Water utilities and small survey firms need to look inside flooded pipes, culverts and intakes without draining them or sending a diver. They need a small tethered underwater vehicle that one person can carry to a manhole, lower in, drive along the pipe and bring back, by the tether if all else fails. It sends live video, lights its own view, and rises if it loses power. Most work is in fresh water, some in sea outfalls.

It must work with the tether drums that customers own: 100 m of 6 mm cable with three pairs (27 ohm a pair), a six-contact wet-mate plug and an 8 mm D shackle on the strain relief. Nothing in the water may exceed 60 V d.c.

The maker is a small firm for underwater equipment with an assembly bench and a test tank. It buys from the usual job shops for machining, sheet metal, welding, castings, mouldings, printed parts and electronics.

| Need | Target or limit |
|---|---|
| Volume | 100 a year |
| Smallest pipe | 400 mm bore |
| Length | 600 mm at most |
| Mass in air | 9 kg at most |
| Depth | 100 m, IP68 |
| Air temperature | up to 40 °C |
| Working time per dive | 2 h at a mean draw of 90 W |
| Speed, still water, all tether out | 0.8 m/s |
| Camera tilt | 40° up and down |
| Added payload, weighed in water | 0.2 kg |
| Recovery pull on tether | 880 N, along the pipe or 45° upward |
| Emergency stop | console button or cut tether stops all drives; video stays on if the line is whole |
| Parts and assembly | under 4,000 US dollars |

---

**What the pipe and the tether decide**

The tether settles the power supply first. At 60 V, a 27 ohm pair can deliver at most 60²/(4 × 27) = 33 W. Even two pairs give 67 W, and the job needs 90 W on average. So the vehicle carries a battery. Two of the socket's three pairs serve video and a stop loop, and the third takes a charger that plugs in in the tether's place. Sixteen 18650 cells, four in series and four in parallel, hold 14.8 V × 14 Ah = 207 Wh, or 2.3 h at 90 W.

In a pipe I need to go ahead, turn, and rise or sink. Sideways thrust would cost a fourth motor, controller and duct, and I can do without it by yawing. That leaves two stern thrusters and one vertical.

At 0.8 m/s in a 400 mm pipe, about 0.03 m² of frontal area blocks a quarter of the bore, so the water passes at about 1.05 m/s. With a drag coefficient of 1 that is 17 N, and skin friction on 100 m of tether adds about 6 N. Two thrusters of 20 N each cover it.

**One dry hull, hung under its floats**

Everything dry except the lamps goes into one round aluminium hull with a clear dome ahead. The battery sets its bore. The pack is 75 mm wide and 38 mm high and hangs under a tray in two cups, whose lower corners pass a 103 mm bore with 2 mm to spare. The tube is 115 mm outside and 300 mm long.

At 100 m the water presses with 1 MPa. Hoop stress at the bored seats, where the wall is 5 mm, is 1 × 57.5/5 = 11.5 MPa, and the 6 mm wall would buckle only near 25 MPa. A thinner tube would do, but the vehicle carries steel trim weights anyway, so I'd only swap tube for ballast. The 8 mm end cap sees about 36 MPa before its holes are counted, and about 80 across its row of four, against a yield of 276. The 4 mm dome sees 1 × 45/(2 × 4) = 5.6 MPa.

The hull and machinery don't float by themselves. Without floats and trim weights they weigh about 5.75 kg and displace 4.45 litres. A longer hull could make up the missing 1.3 kg, but each millimetre of tube gains only 4.8 g, so it would grow by 270 mm and break the length limit. Two foam floats of 1.63 litres each, above the hull, do it and also keep the vehicle upright. Thirteen steel weights of 81 g, low in the hull, trim it to about 0.15 kg light, so it rises when power fails. The sea takes two more. Three weights out make room for the 0.2 kg payload.

**Thrusters with nothing to seal**

A dry motor needs a shaft seal that holds 1 MPa while turning, three times over. I use potted outer-rotor motors that run flooded, direct on the propeller, in plastic bushes lubricated by the water. Grit leaves through holes in rotor and hub.

The propeller is 83 mm across in an 85 mm throat with a 40 mm hub, which leaves 0.0044 m² for the water. For 30 N the jet runs at √(30/(1000 × 0.0044)) = 2.6 m/s and takes 39 W in the ideal case, or 0.12 N m at 3,000 rpm. The motor gives 0.35 N m at peak. For 20 N the ideal torque is 0.08 N m against 0.2 N m rated. That allows for poor blades. Speed controllers of 20 A serve motors that draw 10 A at peak.

All three ducts are one part, so 300 a year share one polycarbonate mould. The motor base, nose cone and two hands of propeller are sintered from nylon powder, because the cost limit won't carry four more moulds at these numbers.

**A frame that survives being dragged out**

The 880 N pull sizes the frame. A welded frame would need a jig and straightening, so I fold a deck from 5052 sheet, with skirts to stiffen it and arms for the lamps. Front and rear plates hold it to the hull.

The tether's eye hangs 23 mm below the middle of the deck's sheet. If the deck alone took that moment behind its skirts, where it is 102 mm wide, the stress would be 880 × 23/(102 × 3²/6) = 132 MPa against a yield of 190. At 2 mm it would be 298 MPa, so the deck is 3 mm, and the end plates share the gauge.

The deck passes the pull to the front plate, which presses the bow onto the tube. A 6 mm upright anchor holds the eye. Its two feet on the top and bottom hull screws take the upward part of a slanted pull to the stern flange.

**Seals, camera and lamps**

Each hull end has the same turned flange, with two radial O-rings in the tube and a face ring under the dome or cap. The tube is drawn stock bored only at its ends, which is cheaper than a hull from bar. All leads leave through the flat cap, which has nine M10 fittings, including a sealed switch, a depth sensor and a relief valve that opens at 0.7 bar inside.

The dome is moulded, since one formed from sheet thins at its crown and spoils the picture. Behind it a micro servo tilts the camera 45° each way. Camera and cradle, about 20 g at 20 mm, need 0.004 N m, and the servo is rated at 0.06. A hobby servo serves the cost limit and is safe there because it stays dry. Two 6 W lamps sit 82 mm to either side of the camera, which keeps lit silt out of the near view. Each is aimed by hand through 25° either way and clamped.

**Leads, stop loop, assembly**

Lamp and thruster leads are potted into their fittings on the bench, so they can't be threaded through holes. Slits in the deck and rear plate let those of the lamps and the vertical thruster be laid in. The stop loop runs 3 mA through its pair and a 100 ohm resistor in the console. The thrusters and the tilt servo get power only between 63 and 150 ohm, so a pressed button or a cut or crushed line stops them.

I build the stern, deck and thrusters first, put the leads' fittings through the cap from behind and nut them from the open front, hang the loaded tray on the stern flange, slide the tube over it and push the bow home. Charging goes through the tether's socket with the hull shut. For a fuse or trim weight, the valve's stem and two front deck screws come out, and the bow and tube are levered off forward.

**Check against the brief**

- Pipe: met. The vehicle is 211 mm wide and 245 mm high, 323 mm across the corners.
- Length: met, 521 mm over dome and tether eye.
- Mass: met by calculation, 7.55 kg.
- Rising without power: met by calculation, 0.15 kg light. Each vehicle is trimmed in water. The tether isn't counted: customers must be asked what theirs weighs in water.
- Tether and voltage: met. The socket has six contacts, the eye takes the 8 mm shackle, and the highest supply is the charger's 16.8 V.
- Depth and IP68: stresses are low. The seals are to be tested, by vacuum on each hull and by pressure on the first.
- Run time: met on paper with new cells, 2.3 h. Once the pack has lost 13 % of its capacity it misses the 2 h and must be replaced.
- 40 °C: to be tested, with the controllers on the aluminium tray.
- Speed: to be tested. The hull shades part of the stern intakes, and a tether dragging on the pipe isn't counted.
- Tilt: met, 45°. Payload: met, 0.24 kg with three weights out.
- Emergency stop: to be tested, with the button and with a wet, cut cable. The loop's limits are set for both. Video has its own pair and a supply that the loop doesn't cut.
- Recovery pull: to be tested on the first article. I estimate about 120 MPa in the deck's reliefs and the front plate, but the anchor and the reliefs are the parts I trust least. The anchor's lower foot also draws on the stern flange, which may cock in its seat by up to about 0.5° before it bears. By my estimate its rings stay in the seat. The anchor's stress at 45° is still to be worked out before release.
- Cost: not costed. Parts and assembly have to be priced before the design is released. Drawn tube, one main sheet gauge, sintered plastics and bought motors and electronics serve it.
- Volume: 100 a year suits these processes. The dome's mould is the dearest tool for its numbers.

Other trade-offs remain. The vertical duct's lower mouth is only 23 mm above the deck, over the hull. The jet meets the hull when it drives up, and the intake is cramped when it drives down, so both will fall short of the thruster's rating; the trimmed vehicle needs about 1.5 N to sink. What thrust is left has to be measured in the tank. There is no anode, so the vehicle must be rinsed after the sea. The three thruster signal leads share one kind of plug and can be swapped, so the board has to be labelled until its three sockets are keyed apart.

design.py (build123d, millimetres) builds the pieces and their assembly, and ends with product, the parts list, where each made piece names the folder of its shop programs. Its other words: bodies: what moves as one, the first standing still; joins: how the copies of a body hold; joints: a tree, each at 0 in the pose drawn; holds_by: the pair that keeps a setting, or hand, or load; stops: copies that meet at the end of a range; cables: drawn only; order: each copy with the way it comes from, and how far; show: about six seconds of the product at work; yearly: how many are made in a year; spec: the ratings, loads, sizes and flows of such a product; drives: what moves each axis; tools: tool points with their payload; balances: it walks, flies, swims or balances. Part 1 of 3:

FILE: design.py
"""Three-thruster pipe inspection ROV. x to port, y aft, z up; the feet stand on z = 0."""
import math

from build123d import *


# ---------------------------------------------------------------- fasteners and sheet
M2_CLEAR, M3_CLEAR, M4_CLEAR, M5_CLEAR = 2.4, 3.4, 4.5, 5.8
PITCH = {2: 0.4, 3: 0.5, 4: 0.7, 5: 0.8, 10: 1}
CLINCH_HOLE = 4.2  # self-clinching nuts and standoffs, M3
INSERT_HOLE, INSERT_DEPTH = 4, 5.5  # heat-set inserts M3 x 4
SHEET, BEND_R = 3, 3  # deck, end plates and bracket: one gauge, sized for the tether's pull
BEND_OUT = SHEET + BEND_R
EDGE = 0.5  # lead-in on turned pieces
EDGE_BREAK, FINE_BREAK = 0.3, 0.2  # the frame's cut edges are broken before anodising; less on the sole and in the slots of skirts and arms

# ---------------------------------------------------------------- hull
AXIS_Z = 68
TUBE_D, TUBE_BORE, TUBE_L = 115, 103, 300
SEAT_D, SEAT_L, SEAT_LEAD, SEAT_RUN_OUT = 105, 22, 2.5, 2  # bored seal seats, H8; 1 mm a side cleans up a drawn tube
FLANGE_D, FLANGE_BORE, COLLAR_T, FLANGE_L = 118, 86, 7, 27
SPIGOT_D = SEAT_D - 0.08  # f7 after anodising: seal gap and guide, which passes the moment of a slanted pull into the tube
GROOVE_D, GROOVE_W, GROOVES = 100, 4, (13, 19)  # O-rings 99.5 x 3, greased and squeezed 16 %; the land before them guides the flange in its seat
PRY_W, PRY_DEPTH, PRY_AT = 10, 2, 126  # two notches in each collar, where a blade levers the tube off
FACE_GROOVE = (97, 102.4, 1.5)  # inside, outside, depth: O-ring 97 x 2
BOLT_PCD, BOLT_CLOCK, BOLT_SLOT = 109, 6, 19
INNER_PCD = 93
DOME_Y, DOME_R, DOME_WALL, DOME_ROOT = 2, 47, 4, 1  # its centre lies in the front plate's back
CAP_RIM, CAP_T = 4, 8
PORT_D = 10.2  # M10 bulkhead fittings
PORT_SEAL, THREAD_RELIEF = (13.8, 1.15), 3  # recess for an O-ring 10 x 1.5; the plain mouth of a tapped port
FITTING_AF, FITTING_HEX, FITTING_HEAD, FITTING_SHANK, FITTING_BORE = 16, 6, 14, 14, 6.5
BOW_Y = DOME_Y + DOME_WALL  # outer face of the bow flange
TUBE_Y = BOW_Y + COLLAR_T
STERN_Y = TUBE_Y + TUBE_L + COLLAR_T  # outer face of the stern flange
CAP_Y = STERN_Y + CAP_RIM
# Leads in the cap's upper half; switch and valve alone in the lower, outside the thrusters' intakes, where a hand comes from below
PORTS = {"port thruster": (21, 24), "starboard thruster": (-21, 24), "vertical thruster": (-10.5, 5), "port lamp": (31.5, 4.5), "starboard lamp": (-31.5, 4.5),
         "tether": (0, 32), "depth": (10.5, 5), "switch": (19, -25.5), "valve": (-19, -25.5)}

# ---------------------------------------------------------------- frame
DECK_Z, DECK_W, DECK_Y0, DECK_Y1, DECK_CORNER = 134.5, 124, DOME_Y, 453, 13
UNDER_Z, FRONT_Y = DECK_Z - SHEET, DOME_Y - SHEET
PLATE_W, PLATE_TOP, FOOT_L, DOME_HOLE = 90, 131, 14, 97
EAR_X, EAR_Z, EAR_W, EAR_BOTTOM, EAR_ARC = 39, 124, 24, 116, 60  # the deck's two ears behind the front plate, cut to an arc round the bow flange
REAR_W, REAR_LIP, REAR_TAB_W, REAR_HOLE, REAR_SCREW = 114, 19, 33, 92, (52, CAP_Y + 13)
LEAD_HOLE, LEAD_AT, LEAD_SLIT = 13, (48.5, 115), 5.5  # potted leads are laid into the rear plate from the side
MOTOR_LEAD, LAMP_LEAD, TETHER_LEAD = 5, 4, 6
SKIRT_Y, SKIRT_Z, SKIRT_CORNER = (73, 301), 108, 5
TIE_SLOT, TIE_SLOT_Z, TIE_SLOTS = (13, 5), 119, (106, 187, 268)
ARM_Y, ARM_X, ARM_SLOPE, ARM_BOTTOM, ARM_CORNER = (29, 63), 104, 48, 45, 4
RELIEF = SHEET
SKIRT_RELIEF = 10  # round-ended, behind each skirt, where it hands on the tether's pull
WELL_D, WELL_LEAD = 96, (-30.5, 275)  # ways through the deck for the vertical jet and its thruster's lead
STERN_DROP_Y, DECK_SLOT, TIE_SPAN = 354, (5.5, 3), 9  # the stern thrusters' leads are tied up to the deck, clear of the propellers, and drop to the cap
BRACKET_W, BRACKET_TOP, BRACKET_FOOT, BRACKET_SCREW = 40, 194, 21, (12, 14)
ANCHOR_T, ANCHOR_EYE, ANCHOR_BOSS, ANCHOR_EYE_AT = 6, 10, 22, (465, 110)  # the tether's eye, for an 8 mm D shackle, hangs behind and below the deck's tail
ANCHOR_HEAD_Y, ANCHOR_FOOT, ANCHOR_SLIT = 402, (8, 10), (48, 70)  # its strut passes under the narrowest place between the ducts
ANCHOR_KEY_WAY = (40, 6.6)  # room behind its upper foot for the screw and the key
ANCHOR_SCREWS = [(0, ANCHOR_HEAD_Y + 4 + 14 * k) for k in range(4)]
# The tether's socket is tied to a spur of the anchor, below the shackle's swing; its locking sleeve stands free behind spur and ducts
SPUR_H, SPUR_END, SPUR_NOTCH = 12, 447, (6, 1, 0.4)  # a notch above and below for each tie: width, depth, corner
SOCKET_D, SOCKET_BODY, SOCKET_TIE, SOCKET_TIES = 16, 46, (4.8, 1.3), (426, 438)
SOCKET_X, SOCKET_Y, SOCKET_Z = -(SOCKET_D + ANCHOR_T) / 2, 408, ANCHOR_SLIT[0] - SPUR_H / 2

# ---------------------------------------------------------------- floats
FLOAT_L, FLOAT_W, FLOAT_H, FLOAT_CORNER, FLOAT_EDGE, FLOAT_DRAFT = 198, 120, 82, 19, 15, 2
HOLLOW_R, HOLLOW_AT, HOLLOW_EDGE = 53, 219, 5  # the hollow round the vertical duct
FLOAT_CORNERS, FLOAT_MIDDLE = [(s * 46, 13) for s in (-1, 1)], [(s * 16, 84) for s in (-1, 1)]
FLOAT_SCREWS = FLOAT_CORNERS + FLOAT_MIDDLE
FLOAT_INSERT, FOAM_DENSITY = (10, 20), 0.2  # g/cm3, the grade for 100 m
FRONT_FLOAT_Y, REAR_FLOAT_Y = 2, 455
SOLE_GAP, SOLE_T = 2, 1  # the rear float stands clear of the thrusters' screw heads
# Its corner screws hold its sole, and their heads locate it in the deck; the middle two, which a straight driver reaches, hold it down
SOLE_FEET, HEAD_HOLE = [(s * 47, 170) for s in (-1, 1)], 8

# ---------------------------------------------------------------- thrusters: z with the jet from the duct's lip, the pad toward +y
STERN_X, STERN_DUCT_Y, LIFT_Y, LIFT_Z = 52, 391, 221, 203
DUCT_D, DUCT_L, THROAT_D, PAD_H, LIP_PART, VANE_Z = 97, 45, 85, 50, 1, 36  # the throat leaves a wall that can be moulded
PAD_HOLES = [(x, z) for z in (18, 37) for x in (-6, 6)]
POD_D, NOSE_TIP, BASE_FRONT, BASE_REAR, TAIL_FRONT, TAIL_TIP = 40, -42, -17, -1, 28.5, 67
LUG_W, LUG_R, LUG_Z, LUG_SCREW_Z, LUG_SEAT = 7, (40, 45), (1.5, 11), 6, 47.5
NOSE_SCREW_R, NOSE_SEAT, NOSE_PILOT = 14, -24, (37, 1.2)
WEB_Z, TUBE_END, BEARING_TUBE, BUSH_SEAT = -7, 18, 10.8, 7
STATOR_D, STATOR_BORE, STACK_Z, COIL_Z = 28, 11.1, (3, 17), (0.8, 19.2)
POST_AT, POST_D, LEAD_Z, LEAD_ROOT = (8.5, 8), 6, -11.5, 8  # the stator's potted terminal post and its lead's root
RING_D, RING_BORE, RING_Z, AIR_GAP = 36, 33, (1, 23), 0.5
ROTOR_Z, ROTOR_SCREW_R, END_PLAY = (20.5, 25), 10, 0.2
DRAIN_D, DRAIN_PCD = 4, 26  # cooling water and grit leave the rotor through its base and the propeller's hub
SHAFT_D, SHAFT_FRONT, COLLAR_D, COLLAR_W, SET_SCREW_AT = 5, -14.5, 13, 6, 135
SHAFT_FLAT, SHAFT_FLAT_L, KNURL_L = 2.2, 4.4, 2.5  # the flat lets the collar be set along the shaft
PROP_D, PROP_PITCH, BLADES, HUB_END = THROAT_D - 2, 75, 3, 27
BLADE = [(16, 16, 3.6, 9), (24, 22, 3, 12.5), (33, 30, 2.4, 16.5), (43, 33, 1.8, 20)]  # radius, chord, thickness, place along the hub
BUSH_T = 1
ROTOR_BOSS_Z = TUBE_END + BUSH_T + END_PLAY / 2
COLLAR_Z = WEB_Z - BUSH_T - END_PLAY / 2 - COLLAR_W

# ---------------------------------------------------------------- lamps: z aft from the body's face, y up
LAMP_D, LAMP_L, LAMP_FLAT, LAMP_Y, LAMP_Z = 34, 47, 16, 23, 60
LAMP_PCD, WINDOW_T, LAMP_CAP_T, LAMP_CAP_L = 30, 4, 4, 11
REFLECTOR_SEAT, LED_SEAT, LED_T, LAMP_ROOM = (20, 5), (16.4, 8.6), 1.6, (15, 25)  # diameter and depth
LAMP_WAY, LAMP_WAYS = 2.5, [(0, s * 6.1) for s in (-1, 1)]  # two wires come up from the driver through notches in the LED's board
DRIVER, DRIVER_Z = (11, 8, 6), LAMP_L - LAMP_ROOM[1]
LAMP_GROOVE = (22, 26, 1.1)  # O-ring 22 x 1.5
LAMP_PIVOT_Y, LAMP_SWING_R, LAMP_SWING = 35.5, 20, 25
LAMP_FLAT_Z, SPACER_D, SPACER_L = (8, 37), 6, 3
LAMP_SIDE_THREAD, WASHER_T = (5, 5.9), 0.3
LAMP_X = ARM_X - SHEET - SPACER_L - LAMP_FLAT

# ---------------------------------------------------------------- camera: x along the tilt axis, z along the line of sight
TILT_Y, TILT_Z, TILT_DOWN = 11, 78, 8
CAMERA_PLATE_D, CAMERA_PLATE_T, CAMERA_WINDOW_D, RAIL_Z, RAIL_W, RAIL_SLOT = 100, 2, 84, 21.5, 9.2, 3.2
CAMERA_PLATE_Y = BOW_Y + FLANGE_L
SERVO_X, SERVO_EARS_AT, SERVO_FOOT_X = -14, (-8.6, 19.2), -20  # micro servo 22.8 x 12.2, ear holes 27.8 apart
SERVO_LEAD_X, SERVO_DROP = SERVO_X + 11.9, 13  # its lead leaves at the short end; it goes into its bracket from below
HORN_X, HORN_T, HORN_HUB, HORN_W, HORN_REACH = -29, 1.5, 7.2, 5, 11
PIVOT_X, PIVOT_WALL = 2.5, 4.5  # the far pivot runs on a spacer
CRADLE_Z, CRADLE_T, CRADLE_POST = 13, 2.5, 2.5
CAMERA_W, CAMERA_HOLES, PCB_T = 32, 28, 1.6  # 32 mm board camera with an M12 lens
CAMERA_Z, CAMERA_LEAD_X = CRADLE_Z + CRADLE_T + CRADLE_POST, 13.5

# ---------------------------------------------------------------- tray
TRAY_T, TRAY_W, TRAY_Z, TRAY_TAB, TRAY_TAB_W = 1.5, 97, 74, 13, 60
TRAY_SIDE_Z = 57  # its sides are folded down to here, so that it carries itself with the tube off
DISC_D, DISC_T, DISC_WINDOW = 101, 5, 84  # 1 mm a side in the tube's unmachined bore
# The four pillars that hang the tray on the stern flange:
PILLAR_M = 3  # both threads, major diameter
PILLAR_PITCH = 0.5  # thread pitch
PILLAR_L = 15  # length of the hexagon, the height that it gives
PILLAR_STUD = 6  # stud length
PILLAR_AF = 5.5  # width across flats
PILLAR_DEPTH = 6  # female thread depth
HANGER_Y, HANGER_WINDOW, HANGER_ARM = STERN_Y - FLANGE_L - PILLAR_L - SHEET, (62, -10, 82), (42, 15)  # its front face; width, sill and arch; an arm's length and height
HANGER_PLAY = 0.2  # a side, between its folded arms and the tray's folded sides, which spring in under their screws
TRAY_Y = (46, HANGER_Y - 4)
TAB_SCREW, SIDE_SCREWS, SIDE_SCREW_Z, SIDE_HOLE = (20, 67), (11.5, 36), TRAY_SIDE_Z + HANGER_ARM[1] / 2, 3.2  # the side screws lie so far ahead of the hanger
CELL, PACK_SLEEVE = (18.5, 65.3), 0.5  # 18650 cells at their largest, 4 wide, 2 long and 2 high, in fish paper and shrink sleeve
PACK_STRIPS, PACK_BOARD = 3.4, 9  # along the pack: strips and insulators at three cell ends; the 40 A protection board and its leads at the aft end
BATTERY = tuple(size + 2 * PACK_SLEEVE for size in (4 * CELL[0], 2 * CELL[1] + PACK_STRIPS + PACK_BOARD, 2 * CELL[0]))  # 75 wide, 144 long, 38 high
BATTERY_CORNER, BATTERY_Y = 9.5, 80  # its front face
CUP_WALL, CUP_L, CUP_PLAY, CUP_SCREW = 2.4, 16, 0.5, (42.5, 8)
BATTERY_PAD_T, BATTERY_GAP = 3, 2  # the foam pad, free and squeezed
WEIGHT_R, WEIGHT_T, WEIGHT_TOP, WEIGHT_SCREW = 50, 4, -12, (22, -24)
WEIGHTS_FORE, WEIGHTS_AFT, WEIGHT_BOLTS = 5, 8, (35, 50)  # for fresh water; the sea takes two more aft; bolts threaded to the head clamp any stack
BOARD, BOARD_CORNER, BOARD_Y, BOARD_HOLES, BOARD_HOLE, POST_H = (84, 84), 3, 156, (76, 50), 3.2, 8
BOARD_Z = TRAY_Z + POST_H
BOARD_SCREWS = [(x * BOARD_HOLES[0] / 2, y * BOARD_HOLES[1] / 2) for y in (-1, 1) for x in (-1, 1)]
COMPUTER_AT, MODEM_AT, MODULE, MODULE_HOLES = (21, 80), (-21, 80), 40, 33
LAN_X, USB_Y, JST_TOP = 13, -16, 8  # upright JST sockets, from a module's middle
ESC, ESC_X, ESC_Y, OUTLET_X = (17, 32, 7), (-23, -5.5, 12), 240, (-30, -11, 8)
BULLET, BULLET_SLEEVE, PHASES = (3.5, 6), (4.6, 9), (-5, 0, 5)  # each phase ends in a bullet plug, which passes the cap's hole and the nut
BOW_SOCKET, BOW_SOCKET_AT = (8, 14, 3), (-11, 56)  # the servo's lead plugs in here, within a finger's reach of the tube's mouth
# The pack's two leads are tied to a ledge of its cup and come up through a grommet, whose hole passes their XT60 plug:
BATTERY_LEAD, BATTERY_LEAD_Z, BATTERY_LEAD_PITCH, INLET_X = 3.5, 64, 3.6, 28
BATTERY_HOLE, BATTERY_HOLE_AT, BATTERY_GROMMET = 18, (32, 248), (14, 21, 1.5)  # the grommet's bore, rim and lip
LEDGE_W, LEDGE_L, LEDGE_T, LEDGE_LIP = 8, 7, 3, (1.5, 1)  # a lip under its tip keeps the tie on
PLUGS = {"starboard signal": (-33, -2), "vertical signal": (-25, -2), "port signal": (-17, -2), "starboard lamp": (-8, -2), "port lamp": (1, -2),
         "depth": (12, -2), "leak": (23, -2), "switch": (32, -2), "stop": (-3.5, 8), "charge": (35, -10),
         "modem": (-22, -37), "servo": (-4, -37), "computer": (17, -37)}  # keyed sockets on the control board; each kind of lead has a series or pin count of its own

UP, DOWN = (Align.CENTER, Align.CENTER, Align.MIN), (Align.CENTER, Align.CENTER, Align.MAX)


# ================================================================ helpers
def polar(radius, angle):
    return radius * math.cos(math.radians(angle)), radius * math.sin(math.radians(angle))


def circle_of(pcd, count, first=0):
    return [polar(pcd / 2, first + 360 / count * k) for k in range(count)]


HULL_BOLTS, INNER_BOLTS, LAMP_BOLTS = circle_of(BOLT_PCD, 6, 90 + BOLT_CLOCK), circle_of(INNER_PCD, 4, 45), circle_of(LAMP_PCD, 4)
STERN_BOLTS, PILLARS = circle_of(BOLT_PCD, 6, 90), circle_of(INNER_PCD, 4, 45 - BOLT_CLOCK)  # the stern flange has bolts straight above and below its axis, for the anchor's feet
PRY_NOTCHES = circle_of(FLANGE_D, 2, PRY_AT)


def half_section(points):
    """A turned piece's section from (diameter, z) points."""
    with BuildSketch(Plane.XZ) as section:
        Polygon(*[(d / 2, z) for d, z in points], align=None)
    return section.sketch


def folded(plane, points, thickness=SHEET):
    """The section of bent sheet along its middle line; the inside radius is one thickness."""
    with BuildSketch(plane) as section:
        with BuildLine():
            FilletPolyline(*points, radius=1.5 * thickness)
        trace(line_width=thickness)
    return section.sketch


def block(xs, ys, zs, mode=Mode.ADD):
    with Locations((sum(xs) / 2, sum(ys) / 2, sum(zs) / 2)):
        Box(abs(xs[1] - xs[0]), abs(ys[1] - ys[0]), abs(zs[1] - zs[0]), mode=mode)


def rod(d, z0, z1, mode=Mode.ADD, at=((0, 0),)):
    with Locations(*[(x, y, (z0 + z1) / 2) for x, y in at]):
        Cylinder(d / 2, abs(z1 - z0), mode=mode)


def bore(d, z0, z1, at=((0, 0),)):
    rod(d, z0, z1, Mode.SUBTRACT, at)


def tapped(m, thread, drilled):
    """A blind tapped hole below the present locations."""
    Cylinder(m / 2, thread, align=DOWN, mode=Mode.SUBTRACT)
    Cylinder((m - PITCH[m]) / 2, drilled, align=DOWN, mode=Mode.SUBTRACT)


def facing(at, way):
    """A place whose z axis points along way."""
    return Plane(at, z_dir=way).location


def aft(x, y, z):
    """z aft, y up."""
    return Plane((x, y, z), x_dir=(-1, 0, 0), z_dir=(0, 1, 0)).location


def fore(x, y, z):
    """z forward, y up."""
    return Plane((x, y, z), x_dir=(1, 0, 0), z_dir=(0, -1, 0)).location


def near(things, test):
    return [t for t in things if test(t.center())]


def same(a, b):
    return abs(a - b) < 0.01


# ================================================================ frame
def roll_slots():
    """Six curved slots on the hull's bolt circle, about the origin."""
    with BuildSketch() as slots:
        for k in range(6):
            with BuildLine(mode=Mode.PRIVATE):
                arc = CenterArc((0, 0), BOLT_PCD / 2, 90 + 60 * k - BOLT_SLOT / 2, BOLT_SLOT)
            SlotArc(arc, M3_CLEAR)
    return slots.sketch


def front_face(bottom):
    """The front plate's upright part, in x and z, down to bottom."""
    with BuildSketch() as face:
        with Locations((0, (PLATE_TOP + bottom) / 2)):
            Rectangle(PLATE_W, PLATE_TOP - bottom)
        fillet(face.vertices().group_by(Axis.Y)[-1], 5)
        with Locations((0, AXIS_Z)):
            Circle(FLANGE_D / 2)
        fillet([v for v in face.vertices() if same(abs(v.X), PLATE_W / 2) and abs(v.Y - AXIS_Z) < 45], 4)
        with Locations((0, AXIS_Z)):
            Circle(DOME_HOLE / 2, mode=Mode.SUBTRACT)
            add(roll_slots(), mode=Mode.SUBTRACT)
        with Locations((-EAR_X, EAR_Z), (EAR_X, EAR_Z)):
            Circle(M3_CLEAR / 2, mode=Mode.SUBTRACT)
    return face.sketch


def make_front_plate():
    """Its front face is y = 0."""
    with BuildPart() as plate:
        extrude(Plane.XZ * front_face(BEND_OUT), -SHEET)
        extrude(folded(Plane.YZ, [(SHEET / 2, BEND_OUT + 1), (SHEET / 2, SHEET / 2), (FOOT_L, SHEET / 2)]), PLATE_W / 2, both=True)
        fillet(plate.edges().filter_by(Axis.Z).group_by(Axis.Y)[-1], 3)
    return plate.part


REAR_TABS, REAR_SHOULDER = [s * (REAR_W - REAR_TAB_W) / 2 for s in (-1, 1)], UNDER_Z - BEND_OUT - RELIEF


def rear_face(bottom, top):
    """The rear plate's upright part, in x and z, with its two tabs up to top."""
    with BuildSketch() as face:
        with Locations((0, (AXIS_Z + bottom) / 2)):
            Rectangle(PLATE_W, AXIS_Z - bottom)
        with Locations((0, (REAR_SHOULDER + AXIS_Z) / 2)):
            Rectangle(REAR_W, REAR_SHOULDER - AXIS_Z)
        with Locations(*[(x, (top + AXIS_Z) / 2) for x in REAR_TABS]):
            Rectangle(REAR_TAB_W, top - AXIS_Z)
        with Locations((0, AXIS_Z)):
            Circle(FLANGE_D / 2)
        fillet([v for v in face.vertices() if abs(v.X) > 40 and 5 < abs(v.Y - AXIS_Z) < 45], 4)
        with Locations((0, AXIS_Z)):
            Circle(REAR_HOLE / 2, mode=Mode.SUBTRACT)
            with Locations(*STERN_BOLTS):
                Circle(M3_CLEAR / 2, mode=Mode.SUBTRACT)
        with Locations((-LEAD_AT[0], LEAD_AT[1]), LEAD_AT):
            Circle(LEAD_HOLE / 2, mode=Mode.SUBTRACT)
        with Locations((-REAR_W / 2, LEAD_AT[1]), (REAR_W / 2, LEAD_AT[1])):
            Rectangle(LEAD_HOLE, LEAD_SLIT, mode=Mode.SUBTRACT)
    return face.sketch


def make_rear_plate():
    """Its front face is y = 0."""
    mid = SHEET / 2
    with BuildPart() as plate:
        extrude(Plane.XZ * rear_face(BEND_OUT, UNDER_Z - BEND_OUT), -SHEET)
        extrude(folded(Plane.YZ, [(mid, BEND_OUT + 1), (mid, mid), (SHEET - FOOT_L, mid)]), PLATE_W / 2, both=True)
        for x in REAR_TABS:
            extrude(folded(Plane.YZ.offset(x), [(mid, UNDER_Z - BEND_OUT - 1), (mid, UNDER_Z - mid), (REAR_LIP, UNDER_Z - mid)]), REAR_TAB_W / 2, both=True)
        ends = plate.edges().filter_by(Axis.Z).group_by(Axis.Y)
        fillet(ends[0] + ends[-1], 3)
        bore(M3_CLEAR, UNDER_Z - SHEET, UNDER_Z, [(s * REAR_SCREW[0], REAR_SCREW[1] - CAP_Y) for s in (-1, 1)])
    return plate.part


DECK_FLAT_X, DECK_FLAT_Y = DECK_W / 2 - BEND_OUT, DECK_Y0 + BEND_OUT  # where the skirts' and the ears' bends begin
EARS = [s * (PLATE_W - EAR_W) / 2 for s in (-1, 1)]
ARM_ROOT_X = DECK_FLAT_X + 1.5 * SHEET * math.tan(math.radians(ARM_SLOPE / 2)) + 2  # middle line of the sheet
ARM_KNEE_Z = DECK_Z - SHEET / 2 - (ARM_X - SHEET / 2 - ARM_ROOT_X) * math.tan(math.radians(ARM_SLOPE))
BRACKET_Y = LIFT_Y + PAD_H
PAD_SCREWS = [(s * STERN_X + x, STERN_DUCT_Y + z) for s in (1, -1) for x, z in PAD_HOLES]
BRACKET_SCREWS = [(s * BRACKET_SCREW[0], BRACKET_Y + BRACKET_SCREW[1]) for s in (-1, 1)]
FRONT_FLOAT_SCREWS = [(x, FRONT_FLOAT_Y + y) for x, y in FLOAT_SCREWS]
REAR_FLOAT_SCREWS, REAR_FLOAT_HEADS = ([(-x, REAR_FLOAT_Y - y) for x, y in pair] for pair in (FLOAT_MIDDLE, FLOAT_CORNERS))
REAR_SCREWS = [(s * REAR_SCREW[0], REAR_SCREW[1]) for s in (-1, 1)]
STERN_RUNS = [(Vector(s * STERN_X - POST_AT[0], STERN_DUCT_Y + LEAD_Z), Vector(PORTS[name][0], STERN_DROP_Y)) for s, name in ((1, "port thruster"), (-1, "starboard thruster"))]
STERN_TIES = [Plane((start + end) / 2, x_dir=end - start, z_dir=(0, 0, 1)).location for start, end in STERN_RUNS]


def deck_face():
    """The deck's level part, up to where its bends begin."""
    with BuildSketch() as face:
        with Locations((0, (DECK_FLAT_Y + DECK_Y1) / 2)):
            RectangleRounded(DECK_W, DECK_Y1 - DECK_FLAT_Y, DECK_CORNER)
        with Locations((0, DECK_FLAT_Y)):
            Rectangle(PLATE_W - 2 * (EAR_W + RELIEF), 2 * BEND_OUT)
        start, end = ARM_Y[0] - RELIEF, SKIRT_Y[1] + SKIRT_RELIEF
        with Locations(*[(s * DECK_W / 2, (start + end) / 2) for s in (-1, 1)]):
            Rectangle(2 * BEND_OUT, end - start, mode=Mode.SUBTRACT)
        with Locations(*[(s * DECK_FLAT_X, end - SKIRT_RELIEF / 2) for s in (-1, 1)]):
            Circle(SKIRT_RELIEF / 2, mode=Mode.SUBTRACT)
        with Locations((0, LIFT_Y)):
            Circle(WELL_D / 2, mode=Mode.SUBTRACT)
        with Locations((0, BRACKET_Y + BEND_OUT - 10)):
            RectangleRounded(BRACKET_W + 2, 20, 2, mode=Mode.SUBTRACT)
        with Locations(WELL_LEAD):
            Circle(LEAD_HOLE / 2, mode=Mode.SUBTRACT)
            Rectangle(LEAD_SLIT, WELL_D / 4, align=(Align.CENTER, Align.MAX), mode=Mode.SUBTRACT)
        with Locations(*STERN_TIES), GridLocations(0, TIE_SPAN + DECK_SLOT[1], 1, 2):
            Rectangle(*DECK_SLOT, mode=Mode.SUBTRACT)
        with Locations(*REAR_FLOAT_HEADS):
            Circle(HEAD_HOLE / 2, mode=Mode.SUBTRACT)
        with Locations(*PAD_SCREWS, *BRACKET_SCREWS, *ANCHOR_SCREWS):
            Circle(M3_CLEAR / 2, mode=Mode.SUBTRACT)
        with Locations(*FRONT_FLOAT_SCREWS, *REAR_FLOAT_SCREWS):
            Circle(M4_CLEAR / 2, mode=Mode.SUBTRACT)
        with Locations(*REAR_SCREWS):
            Circle(CLINCH_HOLE / 2, mode=Mode.SUBTRACT)
    return face.sketch


def skirt_face(top):
    """A skirt, in y and z."""
    with BuildSketch() as face:
        with Locations((sum(SKIRT_Y) / 2, (top + SKIRT_Z) / 2)):
            Rectangle(SKIRT_Y[1] - SKIRT_Y[0], top - SKIRT_Z)
        fillet(face.vertices().group_by(Axis.Y)[0], SKIRT_CORNER)
        with Locations(*[(y, TIE_SLOT_Z) for y in TIE_SLOTS]):
            RectangleRounded(*TIE_SLOT, 2, mode=Mode.SUBTRACT)
    return face.sketch


def arm_face(top):
    """The upright end of a lamp arm, in y and z."""
    with BuildSketch() as face:
        with Locations((sum(ARM_Y) / 2, (top + ARM_BOTTOM) / 2)):
            Rectangle(ARM_Y[1] - ARM_Y[0], top - ARM_BOTTOM)
        fillet(face.vertices().group_by(Axis.Y)[0], ARM_CORNER)
        with Locations((LAMP_PIVOT_Y, LAMP_Z)):
            Circle(M3_CLEAR / 2, mode=Mode.SUBTRACT)
        with BuildLine(mode=Mode.PRIVATE):
            arc = CenterArc((LAMP_PIVOT_Y, LAMP_Z), LAMP_SWING_R, -LAMP_SWING, 2 * LAMP_SWING)
        SlotArc(arc, M3_CLEAR, mode=Mode.SUBTRACT)
    return face.sketch


def ear_faces(top):
    """The two front ears, in x and z."""
    with BuildSketch() as face:
        with Locations(*[(x, (top + EAR_BOTTOM) / 2) for x in EARS]):
            Rectangle(EAR_W, top - EAR_BOTTOM)
        fillet(face.vertices().group_by(Axis.Y)[0], 3)
        with Locations((0, AXIS_Z)):
            Circle(EAR_ARC, mode=Mode.SUBTRACT)
    return face.sketch


def make_deck():
    mid, low, knee = DECK_Z - SHEET / 2, DECK_Z - BEND_OUT, ARM_KNEE_Z - 5
    with BuildPart() as deck:
        extrude(Plane.XY.offset(UNDER_Z) * deck_face(), SHEET)
        for x in EARS:
            extrude(folded(Plane.YZ.offset(x), [(DECK_FLAT_Y + 1, mid), (DECK_Y0 + SHEET / 2, mid), (DECK_Y0 + SHEET / 2, low - 1)]), EAR_W / 2, both=True)
        extrude(Plane.XZ.offset(-DECK_Y0) * ear_faces(low), SHEET, dir=(0, 1, 0))
        with Locations(*[fore(x, DECK_Y0, EAR_Z) for x in (-EAR_X, EAR_X)]):
            Cylinder(CLINCH_HOLE / 2, SHEET, align=DOWN, mode=Mode.SUBTRACT)
        for s in (1, -1):
            skirt, arm = s * (DECK_W - SHEET) / 2, s * (ARM_X - SHEET / 2)
            extrude(folded(Plane.XZ.offset(-SKIRT_Y[0]), [(s * (DECK_FLAT_X - 1), mid), (skirt, mid), (skirt, low - 1)]), SKIRT_Y[1] - SKIRT_Y[0], dir=(0, 1, 0))
            extrude(Plane.YZ.offset(skirt) * skirt_face(low), SHEET / 2, both=True)
            extrude(folded(Plane.XZ.offset(-ARM_Y[0]), [(s * (DECK_FLAT_X - 1), mid), (s * ARM_ROOT_X, mid), (arm, ARM_KNEE_Z), (arm, knee)]), ARM_Y[1] - ARM_Y[0], dir=(0, 1, 0))
            extrude(Plane.YZ.offset(arm) * arm_face(knee), SHEET / 2, both=True)
    return deck.part


def make_thruster_bracket():
    """Stands up through the deck behind the vertical duct; the face that takes the pad is y = 0."""
    mid = SHEET / 2
    with BuildPart() as bracket:
        extrude(folded(Plane.YZ, [(mid, BRACKET_TOP), (mid, UNDER_Z - mid), (BRACKET_FOOT, UNDER_Z - mid)]), BRACKET_W / 2, both=True)
        fillet(bracket.edges().filter_by(Axis.Y).group_by(Axis.Z)[-1] + bracket.edges().filter_by(Axis.Z).group_by(Axis.Y)[-1], 4)
        bore(CLINCH_HOLE, UNDER_Z - SHEET, UNDER_Z, [(x, y - BRACKET_Y) for x, y in BRACKET_SCREWS])
        with Locations(*[facing((x, SHEET, LIFT_Z - z), (0, 1, 0)) for x, z in PAD_HOLES]):
            Hole(M3_CLEAR / 2, SHEET)
    return bracket.part


ANCHOR_Y, ANCHOR_FEET, ANCHOR_THREAD = CAP_Y + SHEET, [AXIS_Z + s * BOLT_PCD / 2 for s in (-1, 1)], (8, 9.5)


def anchor_face():
    """In y and z: a head under the deck, the eye, a bar to the upper foot, and a strut to the lower with the socket's spur."""
    y, (z, upper), (long, high), (low, top) = ANCHOR_Y, ANCHOR_FEET, ANCHOR_FOOT, ANCHOR_SLIT
    bar = upper + ANCHOR_KEY_WAY[1] / 2
    spur_root = ANCHOR_HEAD_Y - SPUR_H * (ANCHOR_HEAD_Y - y - long) / (low - z - high / 2)  # on the strut's lower edge
    under, over = (Vector(ANCHOR_EYE_AT) + Vector(polar(ANCHOR_BOSS / 2, angle)) for angle in (-50, 55))
    knees = [(ANCHOR_HEAD_Y, low), (ANCHOR_HEAD_Y + 14, top + 10), (ANCHOR_HEAD_Y, upper - high / 2), (y + long + ANCHOR_KEY_WAY[0], bar)]
    with BuildSketch() as face:
        with BuildLine():
            Polyline(over, (DECK_Y1, UNDER_Z), (y, UNDER_Z), (y, upper - high / 2), (y + long, upper - high / 2), (y + long, bar), knees[3], knees[2], knees[1],
                     (ANCHOR_HEAD_Y, top), (y, z + 14), (y, z - high / 2), (y + long, z - high / 2), (y + long, z + high / 2),
                     (spur_root, low - SPUR_H), (SPUR_END, low - SPUR_H), (SPUR_END, low), knees[0], under)
            RadiusArc(under, over, -ANCHOR_BOSS / 2)
        make_face()
        for radius, corners in ((12, [*knees[1:], (spur_root, low - SPUR_H)]), (5, knees[:1])):
            fillet([v for v in face.vertices() if any(same(v.X, a) and same(v.Y, b) for a, b in corners)], radius)
        fillet([v for v in face.vertices() if same(v.X, SPUR_END) or same(v.X, y + long) and v.Y < upper], 1.5)
        with Locations(*[(at, SOCKET_Z) for at in SOCKET_TIES]), GridLocations(0, SPUR_H, 1, 2):
            Rectangle(SPUR_NOTCH[0], 2 * SPUR_NOTCH[1], mode=Mode.SUBTRACT)
        fillet([v for v in face.vertices() if v.Y < top and any(same(abs(v.X - at), SPUR_NOTCH[0] / 2) for at in SOCKET_TIES)], SPUR_NOTCH[2])
        with Locations(ANCHOR_EYE_AT):
            Circle(ANCHOR_EYE / 2, mode=Mode.SUBTRACT)
    return face.sketch


def make_tether_anchor():
    """Takes the shackle of the tether's strain relief. The deck carries the pull along the hull; the two feet, on the top and bottom hull screws, pass a pull up or down to the stern flange"""
    with BuildPart() as anchor:
        extrude(Plane.YZ * anchor_face(), ANCHOR_T / 2, both=True)
        with Locations(*[(x, y, UNDER_Z) for x, y in ANCHOR_SCREWS]):
            tapped(3, *ANCHOR_THREAD)
        with Locations(*[facing((0, ANCHOR_Y, z), (0, 1, 0)) for z in ANCHOR_FEET]):
            Cylinder(M3_CLEAR / 2, ANCHOR_FOOT[0], align=UP, mode=Mode.SUBTRACT)
    return anchor.part


# ================================================================ floats
def make_float():
    """Rigid closed-cell polyurethane foam; y runs from the round end to the hollow one."""
    with BuildPart() as foam:
        with BuildSketch():
            with Locations((0, FLOAT_L / 2)):
                RectangleRounded(FLOAT_W, FLOAT_L, FLOAT_CORNER)
        extrude(amount=FLOAT_H, taper=FLOAT_DRAFT)
        fillet(foam.edges().group_by(Axis.Z)[-1], FLOAT_EDGE)
        with Locations(Location((0, HOLLOW_AT, 0), (0, 0, 90))):
            Cone(HOLLOW_R, HOLLOW_R + FLOAT_H * math.tan(math.radians(FLOAT_DRAFT)), FLOAT_H, align=UP, mode=Mode.SUBTRACT)
        hollow = foam.faces().filter_by(GeomType.CONE).sort_by(SortBy.AREA)[-1]
        fillet(near(hollow.edges(), lambda c: c.Z > 1), HOLLOW_EDGE)
        bore(FLOAT_INSERT[0] + 0.2, 0, FLOAT_INSERT[1], FLOAT_SCREWS)
    return foam.part


def sole_face():
    with BuildSketch() as face:
        with Locations((0, FLOAT_L / 2)):
            Rectangle(FLOAT_W, FLOAT_L)
        fillet(face.vertices().group_by(Axis.Y)[0], 9)
        fillet(face.vertices().group_by(Axis.Y)[-1], FLOAT_CORNER)
        with Locations((0, HOLLOW_AT)):
            Circle(HOLLOW_R, mode=Mode.SUBTRACT)
        with Locations(*FLOAT_SCREWS):
            Circle(M4_CLEAR / 2, mode=Mode.SUBTRACT)
        with Locations(*[(x, REAR_FLOAT_Y - y) for x, y in REAR_SCREWS]):  # room for the deck screws' tips
            Circle(2.5, mode=Mode.SUBTRACT)
    return face.sketch


def make_float_sole():
    with BuildPart() as sole:
        extrude(sole_face(), SOLE_T)
    return sole.part


INSERT_GROOVES, INSERT_GROOVE, INSERT_THREAD = (5, 10, 15), (8.4, 2), (12, 15)


def make_float_insert():
    """Bonded in the foam; the grooves key the epoxy"""
    d, length = FLOAT_INSERT
    with BuildPart() as insert:
        revolve(half_section([(0, 0), (d - 2 * EDGE, 0), (d, EDGE), (d, length - EDGE), (d - 2 * EDGE, length), (0, length)]), Axis.Z)
        for z in INSERT_GROOVES:
            revolve(half_section([(INSERT_GROOVE[0], z), (d, z), (d, z + INSERT_GROOVE[1]), (INSERT_GROOVE[0], z + INSERT_GROOVE[1])]), Axis.Z, mode=Mode.SUBTRACT)
        with Locations(facing((0, 0, 0), (0, 0, -1))):
            tapped(4, *INSERT_THREAD)
    return insert.part


# ================================================================ pressure hull
def make_hull_tube():
    mouth = SEAT_D + 2 * SEAT_LEAD * math.tan(math.radians(20))
    end = [(TUBE_BORE, SEAT_L + SEAT_RUN_OUT), (SEAT_D, SEAT_L), (SEAT_D, SEAT_LEAD), (mouth, 0), (TUBE_D - 2 * EDGE, 0), (TUBE_D, EDGE)]
    with BuildPart() as tube:
        revolve(half_section(end + [(d, TUBE_L - z) for d, z in end[::-1]]), Axis.Z)
    return tube.part


def face_groove(inside, outside, depth, z=0, way=1):
    revolve(half_section([(inside, z), (outside, z), (outside, z + way * depth), (inside, z + way * depth)]), Axis.Z, mode=Mode.SUBTRACT)


def make_seal_flange():
    """z runs from the outer face into the tube."""
    with BuildPart() as flange:
        revolve(half_section([(FLANGE_BORE, EDGE), (FLANGE_BORE + 2 * EDGE, 0), (FLANGE_D - 2 * EDGE, 0), (FLANGE_D, EDGE), (FLANGE_D, COLLAR_T - EDGE),
                              (FLANGE_D - 2 * EDGE, COLLAR_T), (SPIGOT_D, COLLAR_T), (SPIGOT_D, FLANGE_L - 2), (SPIGOT_D - 1.5, FLANGE_L),
                              (FLANGE_BORE + 2 * EDGE, FLANGE_L), (FLANGE_BORE, FLANGE_L - EDGE)]), Axis.Z)
        for z in GROOVES:
            revolve(half_section([(GROOVE_D, z), (SEAT_D, z), (SEAT_D, z + GROOVE_W), (GROOVE_D, z + GROOVE_W)]), Axis.Z, mode=Mode.SUBTRACT)
        face_groove(*FACE_GROOVE)
        bore(3, 0, COLLAR_T, HULL_BOLTS)
        bore(PRY_W, COLLAR_T - PRY_DEPTH, COLLAR_T, PRY_NOTCHES)
        with Locations(*[(x, y, FLANGE_L) for x, y in INNER_BOLTS]):
            tapped(3, 7, 9)
    return flange.part


def make_dome():
    """z points forward from its centre. The wall stands square on the flange, inside the face seal, and is drafted from where its root begins."""
    inner, rim, draft = DOME_R - DOME_WALL, FLANGE_D / 2, math.degrees(math.asin(DOME_ROOT / (DOME_R + DOME_ROOT)))
    root, lean = polar(DOME_R + DOME_ROOT, draft)[0], DOME_WALL * math.tan(math.radians(draft))
    with BuildPart() as dome:
        with BuildSketch(Plane.XZ) as section:
            with BuildLine():
                CenterArc((0, 0), DOME_R, draft, 90 - draft)
                RadiusArc(polar(DOME_R, draft), (root, 0), -DOME_ROOT)
                Polyline((root, 0), (rim - lean, 0), (rim, -DOME_WALL), (inner + lean, -DOME_WALL), polar(inner, draft))
                CenterArc((0, 0), inner, draft, 90 - draft)
                Line((0, inner), (0, DOME_R))
            make_face()
            fillet([v for v in section.vertices() if same(v.X, inner + lean)], EDGE)
        revolve(axis=Axis.Z)
        bore(M3_CLEAR, -DOME_WALL, 0, HULL_BOLTS)
    return dome.part


CAP_SPIGOT, CAP_HOLES = FLANGE_BORE - 0.1, [(-x, z) for x, z in PORTS.values()]


def make_end_cap():
    """z points aft from the outer face"""
    with BuildPart() as cap:
        revolve(half_section([(0, 0), (FLANGE_D - 2 * EDGE, 0), (FLANGE_D, -EDGE), (FLANGE_D, EDGE - CAP_RIM), (FLANGE_D - 2 * EDGE, -CAP_RIM),
                              (CAP_SPIGOT, -CAP_RIM), (CAP_SPIGOT, EDGE - CAP_T), (CAP_SPIGOT - 2 * EDGE, -CAP_T), (0, -CAP_T)]), Axis.Z)
        bore(M3_CLEAR, -CAP_RIM, 0, STERN_BOLTS)
        bore(PORT_D, -CAP_T, 0, CAP_HOLES)
        bore(PORT_SEAL[0], -PORT_SEAL[1], 0, CAP_HOLES)
    return cap.part


def bulkhead_body(head):
    """An M10 x 1 shank below z = 0, a hexagon for the spanner over it, and then this outline."""
    with BuildSketch() as hexagon:
        RegularPolygon(FITTING_AF / 2, 6, major_radius=False, rotation=30)
    extrude(hexagon.sketch, FITTING_HEX)
    revolve(half_section([(0, -FITTING_SHANK), (8.8, -FITTING_SHANK), (10, 0.6 - FITTING_SHANK), (10, FITTING_HEX), *head]), Axis.Z)


POT = (9, 9)  # the penetrator's cup for epoxy


def make_penetrator():
    """The cable is potted into the cup"""
    with BuildPart() as body:
        bulkhead_body([(15, FITTING_HEX), (15, FITTING_HEAD - 1), (13, FITTING_HEAD), (0, FITTING_HEAD)])
        bore(POT[0], FITTING_HEAD - POT[1], FITTING_HEAD)
        bore(FITTING_BORE, -FITTING_SHANK, FITTING_HEAD)
    return body.part


def make_potting(lead_d):
    """Epoxy poured round a lead in the penetrator's cup and bore"""
    with BuildPart() as potting:
        rod(POT[0], FITTING_HEAD - POT[1], FITTING_HEAD)
        rod(FITTING_BORE, -FITTING_SHANK, FITTING_HEAD)
        bore(lead_d, -FITTING_SHANK, FITTING_HEAD)
    return potting.part


def make_relief_valve():
    """Opens at 0.7 bar inside, well before the deck's ears give; its stem comes out while the flanges are moved, and for the vacuum test"""
    with BuildPart() as valve:
        bulkhead_body([(15, FITTING_HEX), (15, 12), (8, 12), (8, 14), (14, 14), (14, 19), (12, 20), (0, 20)])
    return valve.part


# ================================================================ thrusters
def spokes(radius, z, first=0):
    """Four places round the thruster's axis, each with z pointing outward."""
    return [Rot(0, 0, first + 90 * k) * Location((radius, 0, z), (0, 90, 0)) for k in range(4)]


def vane(stations):
    """Elliptic sections along x: (radius, chord, thickness, z of the middle, angle to the plane of rotation)."""
    sections = []
    for radius, chord, thickness, z, angle in stations:
        with BuildSketch(Plane.YZ.offset(radius)) as section:
            with Locations(Location((0, z), angle)):
                Ellipse(chord / 2, thickness / 2)
        sections.append(section.sketch)
    with BuildPart() as part:
        loft(sections)
    return part.part


def make_duct():
    """A flared lip and a nearly straight barrel, drafted both ways from the lip outside and from the vanes' middle inside."""
    outer, throat, pod = DUCT_D / 2, THROAT_D / 2, POD_D / 2
    with BuildPart() as duct:
        with BuildSketch(Plane.XZ):
            with BuildLine():
                TangentArc((outer - 1.6, 19), (outer, LIP_PART), tangent=(0.6, 20 - DUCT_L))
                Polyline((outer - 1.6, 19), (outer - 2.2, DUCT_L - 1), (outer - 3, DUCT_L), (throat + 1, DUCT_L))
                TangentArc((throat, VANE_Z), (throat + 1, DUCT_L), tangent=(0.04, 1))
                Line((throat, VANE_Z), (throat + 0.3, 15))
                TangentArc((throat + 0.3, 15), (outer - 3, 0), tangent=(0.3, 15 - VANE_Z))
                Polyline((outer - 3, 0), (outer - 1, 0), (outer, LIP_PART))
            make_face()
        revolve(axis=Axis.Z)
        for k in range(4):  # lands for the arm screws
            for z, reach, width in ((LIP_PART, outer + 0.5, 11), (11, outer + 0.3, 10.6), (22, outer - 2, 10)):
                with BuildSketch(Plane.XY.offset(z).rotated((0, 0, 90 * k))):
                    with Locations((reach, 0)):
                        Rectangle(3, width, align=(Align.MAX, Align.CENTER))
            loft(ruled=True)
        with BuildSketch(Plane.XZ.offset(-PAD_H)):  # mounting pad
            with Locations((0, (PAD_HOLES[0][1] + PAD_HOLES[-1][1]) / 2)):
                RectangleRounded(22, 30, 5)
        extrude(amount=6, taper=-2)
        with BuildSketch(Plane.XZ.offset(-PAD_H)):  # cored between its four bosses
            with Locations((0, (PAD_HOLES[0][1] + PAD_HOLES[-1][1]) / 2)):
                RectangleRounded(18, 10.6, 1)
                RectangleRounded(3.6, 26, 1)
        extrude(amount=3.2, taper=2, mode=Mode.SUBTRACT)
        with BuildSketch(Plane.XZ):  # hollow tail cone, drained at its tip
            with BuildLine():
                Spline((pod, VANE_Z), (pod - 2, 46), (12.5, 57), (3, TAIL_TIP), tangents=((-0.03, 1), (-1, 0.7)))
                Polyline((3, TAIL_TIP), (2, TAIL_TIP), (2.1, TAIL_TIP - 2.8))
                Spline((2.1, TAIL_TIP - 2.8), (10.3, 55.6), (pod - 4.6, 45.3), (pod - 2.6, VANE_Z), tangents=((1, -0.7), (0.03, -1)))
                Polyline((pod - 2.6, VANE_Z), (pod - 2.4, TAIL_FRONT), (pod - 0.2, TAIL_FRONT), (pod, VANE_Z))
            make_face()
        revolve(axis=Axis.Z)
        with PolarLocations(0, 4, 45):
            add(vane([(pod - 2, 11, 3.4, VANE_Z, 90), (throat + 1.5, 10, 3.4, VANE_Z, 90)]))
        with BuildSketch(Plane.XY.offset(LUG_Z[1])):  # recesses for the motor base's lugs
            with PolarLocations(LUG_R[1] + 0.1, 4):
                Rectangle(LUG_W, LUG_W + 0.3, align=(Align.MAX, Align.CENTER))
        extrude(amount=-LUG_Z[1] - 1, taper=-0.7, mode=Mode.SUBTRACT)
        for pin in duct_pins():
            add(pin, mode=Mode.SUBTRACT)
    return duct.part


def duct_pins(beyond=4):
    """The stepped holes of the four arm screws, then the pad's four insert holes."""
    with BuildPart() as stepped:
        rod(5, 0, beyond)
        rod(2.5, LUG_R[1] - LUG_SEAT, 0)
    with BuildPart() as plain:
        rod(INSERT_HOLE, -INSERT_DEPTH, beyond)
    return [place * stepped.part for place in spokes(LUG_SEAT, LUG_SCREW_Z)] + [facing((x, PAD_H, z), (0, 1, 0)) * plain.part for x, z in PAD_HOLES]


NOSE_SCREWS = circle_of(2 * NOSE_SCREW_R, 2)
NOSE_JOINT_Z = BASE_FRONT + NOSE_PILOT[1]
SET_SCREW_Z = COLLAR_Z + COLLAR_W / 2

def make_motor_base():
    with BuildPart() as base:
        rod(POD_D, BASE_FRONT, BASE_REAR)
        with PolarLocations(0, 4):
            add(vane([(POD_D / 2 - 1.5, 14, 4, -9.6, 90), (LUG_R[1] - 2, 9.4, 4.6, 6.1, 90)]))
        for k in range(4):  # lugs, flush with the duct's bell mouth
            with BuildSketch(Plane.XZ.rotated((0, 0, 90 * k))):
                Polygon((LUG_R[0], LUG_Z[1]), (LUG_R[0] + 1.2, LUG_SCREW_Z), (LUG_R[1] - 1, LUG_Z[0]), (LUG_R[1], LUG_Z[0]), (LUG_R[1], LUG_Z[1]), align=None)
            extrude(amount=LUG_W / 2, both=True)
        bore(POD_D - 6, BASE_FRONT, WEB_Z)
        rod(8, BASE_FRONT, WEB_Z, at=NOSE_SCREWS)
        bore(NOSE_PILOT[0], BASE_FRONT, NOSE_JOINT_Z)
        rod(BEARING_TUBE + 3, BASE_REAR, STACK_Z[0])
        rod(BEARING_TUBE, STACK_Z[0], TUBE_END)
        bore(BUSH_SEAT, WEB_Z, TUBE_END)
        chamfer(near(base.edges().filter_by(GeomType.CIRCLE), lambda c: same(c.Z, TUBE_END)), 0.3)
        bore(INSERT_HOLE, NOSE_JOINT_Z, NOSE_JOINT_Z + INSERT_DEPTH, NOSE_SCREWS)
        bore(POST_D + 0.5, WEB_Z, BASE_REAR, [POST_AT])
        with BuildSketch(Plane.XZ.offset(-POST_AT[1])):  # a channel, open to the back: the stator slides on with its lead
            with Locations((POST_AT[0], LEAD_Z)):
                Circle(POST_D / 2 + 0.25)
                Rectangle(POST_D + 0.5, BASE_REAR - LEAD_Z, align=(Align.CENTER, Align.MIN))
        extrude(amount=POST_AT[1] - POD_D / 2, mode=Mode.SUBTRACT)
        bore(4, WEB_Z, BASE_REAR, [polar(12, a) for a in (225, 270, 315)])  # cooling water
        with Locations(spokes(10, SET_SCREW_Z, SET_SCREW_AT)[0]):  # the key's way to the collar
            Cylinder(1.9, 12, align=UP, mode=Mode.SUBTRACT)
        with Locations(*spokes(LUG_R[1], LUG_SCREW_Z)):
            Cylinder(0.85, 7.5, align=DOWN, mode=Mode.SUBTRACT)
    return base.part


def make_nose_cone():
    pod, pilot = POD_D / 2, NOSE_PILOT[0] / 2 - 0.15
    with BuildPart() as nose:
        with BuildSketch(Plane.XZ):
            with BuildLine():
                Spline((pod, BASE_FRONT - 0.1), (18.3, -26.5), (12.8, -35), (5.5, -40.6), (0, NOSE_TIP), tangents=((0, -1), (-1, 0)))
                Line((0, NOSE_TIP), (0, NOSE_TIP + 3))
                Spline((0, NOSE_TIP + 3), (4.5, -37.8), (10.8, -33), (15.6, -25.5), (pod - 3, NOSE_JOINT_Z), tangents=((1, 0), (0, 1)))
                Polyline((pod - 3, NOSE_JOINT_Z), (pilot, NOSE_JOINT_Z), (pilot, BASE_FRONT - 0.1), (pod, BASE_FRONT - 0.1))
            make_face()
        revolve(axis=Axis.Z)
        for s in (-1, 1):  # bosses under the screw pockets
            with BuildSketch(Plane.XZ):
                Polygon(*[(s * x, z) for x, z in ((9, NOSE_JOINT_Z), (17.4, NOSE_JOINT_Z), (17.4, -23.5), (15, -29), (11, -34), (9, -35.5))], align=None)
            extrude(amount=4.6, both=True)
        bore(6.2, NOSE_TIP, NOSE_SEAT, NOSE_SCREWS)
        bore(M3_CLEAR, NOSE_SEAT, NOSE_JOINT_Z, NOSE_SCREWS)
        with PolarLocations(0, 5, 238, 80):  # five vents, opposite the pad
            block((14, pod + 1), (-0.8, 0.8), (-22, -18.5), Mode.SUBTRACT)
    return nose.part


ROTOR_SCREWS, ROTOR_DRAINS = circle_of(2 * ROTOR_SCREW_R, 2), circle_of(DRAIN_PCD, 2, 90)


def propeller(hand):
    with BuildPart() as prop:
        with PolarLocations(0, BLADES):
            add(vane([(r, chord, t, z, hand * math.degrees(math.atan(PROP_PITCH / (2 * math.pi * r)))) for r, chord, t, z in BLADE]))
        rod(PROP_D, 0, HUB_END, Mode.INTERSECT)
        rod(POD_D, 0, HUB_END)
        revolve(half_section([(0, -1), (RING_D + 1.1, -1), (RING_D + 1.1, 0), (RING_D + 0.3, 0.6), (RING_D + 0.3, ROTOR_Z[1]), (0, ROTOR_Z[1])]), Axis.Z, mode=Mode.SUBTRACT)
        bore(M3_CLEAR, ROTOR_Z[1], HUB_END, ROTOR_SCREWS)
        bore(DRAIN_D, ROTOR_Z[1], HUB_END, ROTOR_DRAINS)
    return prop.part


def make_right_propeller():
    return propeller(1)


def make_left_propeller():
    return propeller(-1)


ROTOR_SEAT, ROTOR_BOSS = RING_BORE - 0.05, 10


def make_rotor_base():
    """Carries the magnet ring on its seat and the propeller on its back"""
    low, top = ROTOR_Z
    with BuildPart() as rotor:
        revolve(half_section([(0, ROTOR_BOSS_Z), (ROTOR_BOSS, ROTOR_BOSS_Z), (ROTOR_BOSS, low), (ROTOR_SEAT - 0.6, low), (ROTOR_SEAT, low + 0.3), (ROTOR_SEAT, RING_Z[1]),
                              (RING_D, RING_Z[1]), (RING_D, top - EDGE), (RING_D - 2 * EDGE, top), (0, top)]), Axis.Z)
        with Locations((0, 0, top)):
            CounterSinkHole(SHAFT_D / 2, SHAFT_D / 2 + 0.3, counter_sink_angle=90)
        bore(3, low, top, ROTOR_SCREWS)
        bore(DRAIN_D, low, top, ROTOR_DRAINS)
    return rotor.part


JOURNAL_D, PRESS_D, SHAFT_END = SHAFT_D - 0.05, SHAFT_D + 0.025, ROTOR_Z[1] - 0.3
SHAFT_FLAT_Z = (SET_SCREW_Z - SHAFT_FLAT_L / 2, SET_SCREW_Z + SHAFT_FLAT_L / 2)


def make_shaft():
    """Journal for the bushes, flat for the collar's screw, and a press seat for the rotor base that ends in a knurl"""
    with BuildPart() as shaft:
        revolve(half_section([(0, SHAFT_FRONT), (JOURNAL_D - 0.8, SHAFT_FRONT), (JOURNAL_D, SHAFT_FRONT + 0.4), (JOURNAL_D, ROTOR_BOSS_Z + 0.1),
                              (PRESS_D, ROTOR_BOSS_Z + 0.5), (PRESS_D, SHAFT_END), (0, SHAFT_END)]), Axis.Z)
        block((SHAFT_FLAT, SHAFT_D), (-SHAFT_D, SHAFT_D), SHAFT_FLAT_Z, Mode.SUBTRACT)
    return shaft.part


def make_collar():
    """Takes the thrust astern"""
    with BuildPart() as collar:
        revolve(half_section([(SHAFT_D, 0), (COLLAR_D - 0.6, 0), (COLLAR_D, 0.3), (COLLAR_D, COLLAR_W - 0.3), (COLLAR_D - 0.6, COLLAR_W),
                              (SHAFT_D + 0.6, COLLAR_W), (SHAFT_D, COLLAR_W - 0.3)]), Axis.Z)
        with Locations(spokes(0, COLLAR_W / 2)[0]):
            Cylinder(1.5, COLLAR_D, align=UP, mode=Mode.SUBTRACT)
    return collar.part


def make_stator():
    """Nine laminated teeth"""
    with BuildPart() as stator:
        with BuildSketch(Plane.XY.offset(STACK_Z[0])):
            Circle(STATOR_D / 2)
            Circle(STATOR_D / 2 - 1.2, mode=Mode.SUBTRACT)
            with PolarLocations(STATOR_D / 2, 9, 20):
                Rectangle(4, 1.8, mode=Mode.SUBTRACT)
            with PolarLocations(10.1, 9):
                Rectangle(6.2, 2.8)
            Circle(7.5)
            Circle(STATOR_BORE / 2, mode=Mode.SUBTRACT)
        extrude(amount=STACK_Z[1] - STACK_Z[0])
    return stator.part


def make_windings():
    """Nine coils in star, potted together with their terminal post and the root of their lead"""
    with BuildPart() as coils:
        for k in range(9):
            with BuildSketch(Plane.YZ.rotated((0, 0, 40 * k)).offset(7.7)):
                with Locations((0, sum(COIL_Z) / 2)):
                    RectangleRounded(5.4, COIL_Z[1] - COIL_Z[0], 2)
                    Rectangle(2.8, STACK_Z[1] - STACK_Z[0], mode=Mode.SUBTRACT)
            extrude(amount=4.6)
        revolve(half_section([(16, COIL_Z[0] - 0.6), (24, COIL_Z[0] - 0.6), (24, COIL_Z[0] + 1), (16, COIL_Z[0] + 1)]), Axis.Z)
        rod(POST_D, LEAD_Z - 3, COIL_Z[0] - 0.3, at=[POST_AT])
        with Locations(facing((*POST_AT, LEAD_Z), (0, 1, 0))):
            Cylinder(MOTOR_LEAD / 2, LEAD_ROOT, align=UP)
    return coils.part


def make_magnet_ring():
    """A steel ring with twelve magnets"""
    with BuildPart() as ring:
        with BuildSketch(Plane.XY.offset(STACK_Z[0])):
            Circle(RING_BORE / 2 + 0.5)
            Circle(STATOR_D / 2 + AIR_GAP, mode=Mode.SUBTRACT)
            with PolarLocations(RING_BORE / 2 - 1, 12):
                Rectangle(4, 1.6, mode=Mode.SUBTRACT)
        extrude(amount=STACK_Z[1] - STACK_Z[0])
        revolve(half_section([(RING_BORE, RING_Z[0]), (RING_D, RING_Z[0]), (RING_D, RING_Z[1]), (RING_BORE, RING_Z[1])]), Axis.Z)
    return ring.part


def make_bush():
    """Flanged plain bush 5 x 7 x 5."""
    with BuildPart() as bush:
        revolve(half_section([(SHAFT_D + 0.6, BUSH_T), (11, BUSH_T), (11, 0), (BUSH_SEAT, 0), (BUSH_SEAT, -3.5), (BUSH_SEAT - 0.6, -4), (SHAFT_D, -4), (SHAFT_D, BUSH_T - 0.3)]), Axis.Z)
    return bush.part


# ================================================================ lamps
LAMP_SIDE_SCREWS = (LAMP_PIVOT_Y - LAMP_Y, LAMP_PIVOT_Y + LAMP_SWING_R - LAMP_Y)


def make_lamp_body():
    """The flat at -x lies on the arm; the same body serves both sides, turned over."""
    with BuildPart() as body:
        revolve(half_section([(REFLECTOR_SEAT[0] + 0.6, 0), (LAMP_D - 0.6, 0), (LAMP_D, 0.3), (LAMP_D, LAMP_L - 0.3), (LAMP_D - 0.6, LAMP_L), (LAMP_ROOM[0] + 0.6, LAMP_L),
                              (LAMP_ROOM[0], LAMP_L - 0.3), (LAMP_ROOM[0], DRIVER_Z), (0, DRIVER_Z), (0, LED_SEAT[1]), LED_SEAT,
                              (LED_SEAT[0], REFLECTOR_SEAT[1]), REFLECTOR_SEAT, (REFLECTOR_SEAT[0], 0.3)]), Axis.Z)
        bore(LAMP_WAY, LED_SEAT[1], DRIVER_Z, LAMP_WAYS)
        face_groove(*LAMP_GROOVE)
        face_groove(*LAMP_GROOVE, LAMP_L, -1)
        block((-LAMP_D, -LAMP_FLAT), (-LAMP_D, LAMP_D), LAMP_FLAT_Z, Mode.SUBTRACT)
        with Locations(*[facing((x, y, z), (0, 0, way)) for z, way in ((0, -1), (LAMP_L, 1)) for x, y in LAMP_BOLTS]):
            tapped(2, 4.7, 5.5)
        with Locations(*[facing((-LAMP_FLAT, 0, z), (-1, 0, 0)) for z in LAMP_SIDE_SCREWS]):
            tapped(3, *LAMP_SIDE_THREAD)
    return body.part


WINDOW_NOTCH = 2.5


def make_lamp_window():
    """Polycarbonate; its screws stand so near the rim that they lie in open notches, which leave no web to crack."""
    with BuildPart() as window:
        with BuildSketch():
            Circle(LAMP_D / 2)
            with PolarLocations(LAMP_PCD / 2, len(LAMP_BOLTS)):
                Circle(WINDOW_NOTCH / 2, mode=Mode.SUBTRACT)
                Rectangle(LAMP_D - LAMP_PCD, WINDOW_NOTCH, align=(Align.MIN, Align.CENTER), mode=Mode.SUBTRACT)
        extrude(amount=-WINDOW_T)
    return window.part


LAMP_CAP_SPIGOT = LAMP_ROOM[0] - 0.1


def make_lamp_cap():
    """z points aft from the outer face."""
    with BuildPart() as cap:
        revolve(half_section([(PORT_SEAL[0], 0), (LAMP_D - 0.6, 0), (LAMP_D, -0.3), (LAMP_D, -LAMP_CAP_T), (LAMP_CAP_SPIGOT, -LAMP_CAP_T), (LAMP_CAP_SPIGOT, EDGE - LAMP_CAP_L),
                              (LAMP_CAP_SPIGOT - 2 * EDGE, -LAMP_CAP_L), (10, -LAMP_CAP_L), (10, -THREAD_RELIEF), (PORT_D, -THREAD_RELIEF), (PORT_D, -PORT_SEAL[1]),
                              (PORT_SEAL[0], -PORT_SEAL[1])]), Axis.Z)
        bore(M2_CLEAR, -LAMP_CAP_T, 0, LAMP_BOLTS)
    return cap.part


LED_FACE = LED_SEAT[1] - LED_T
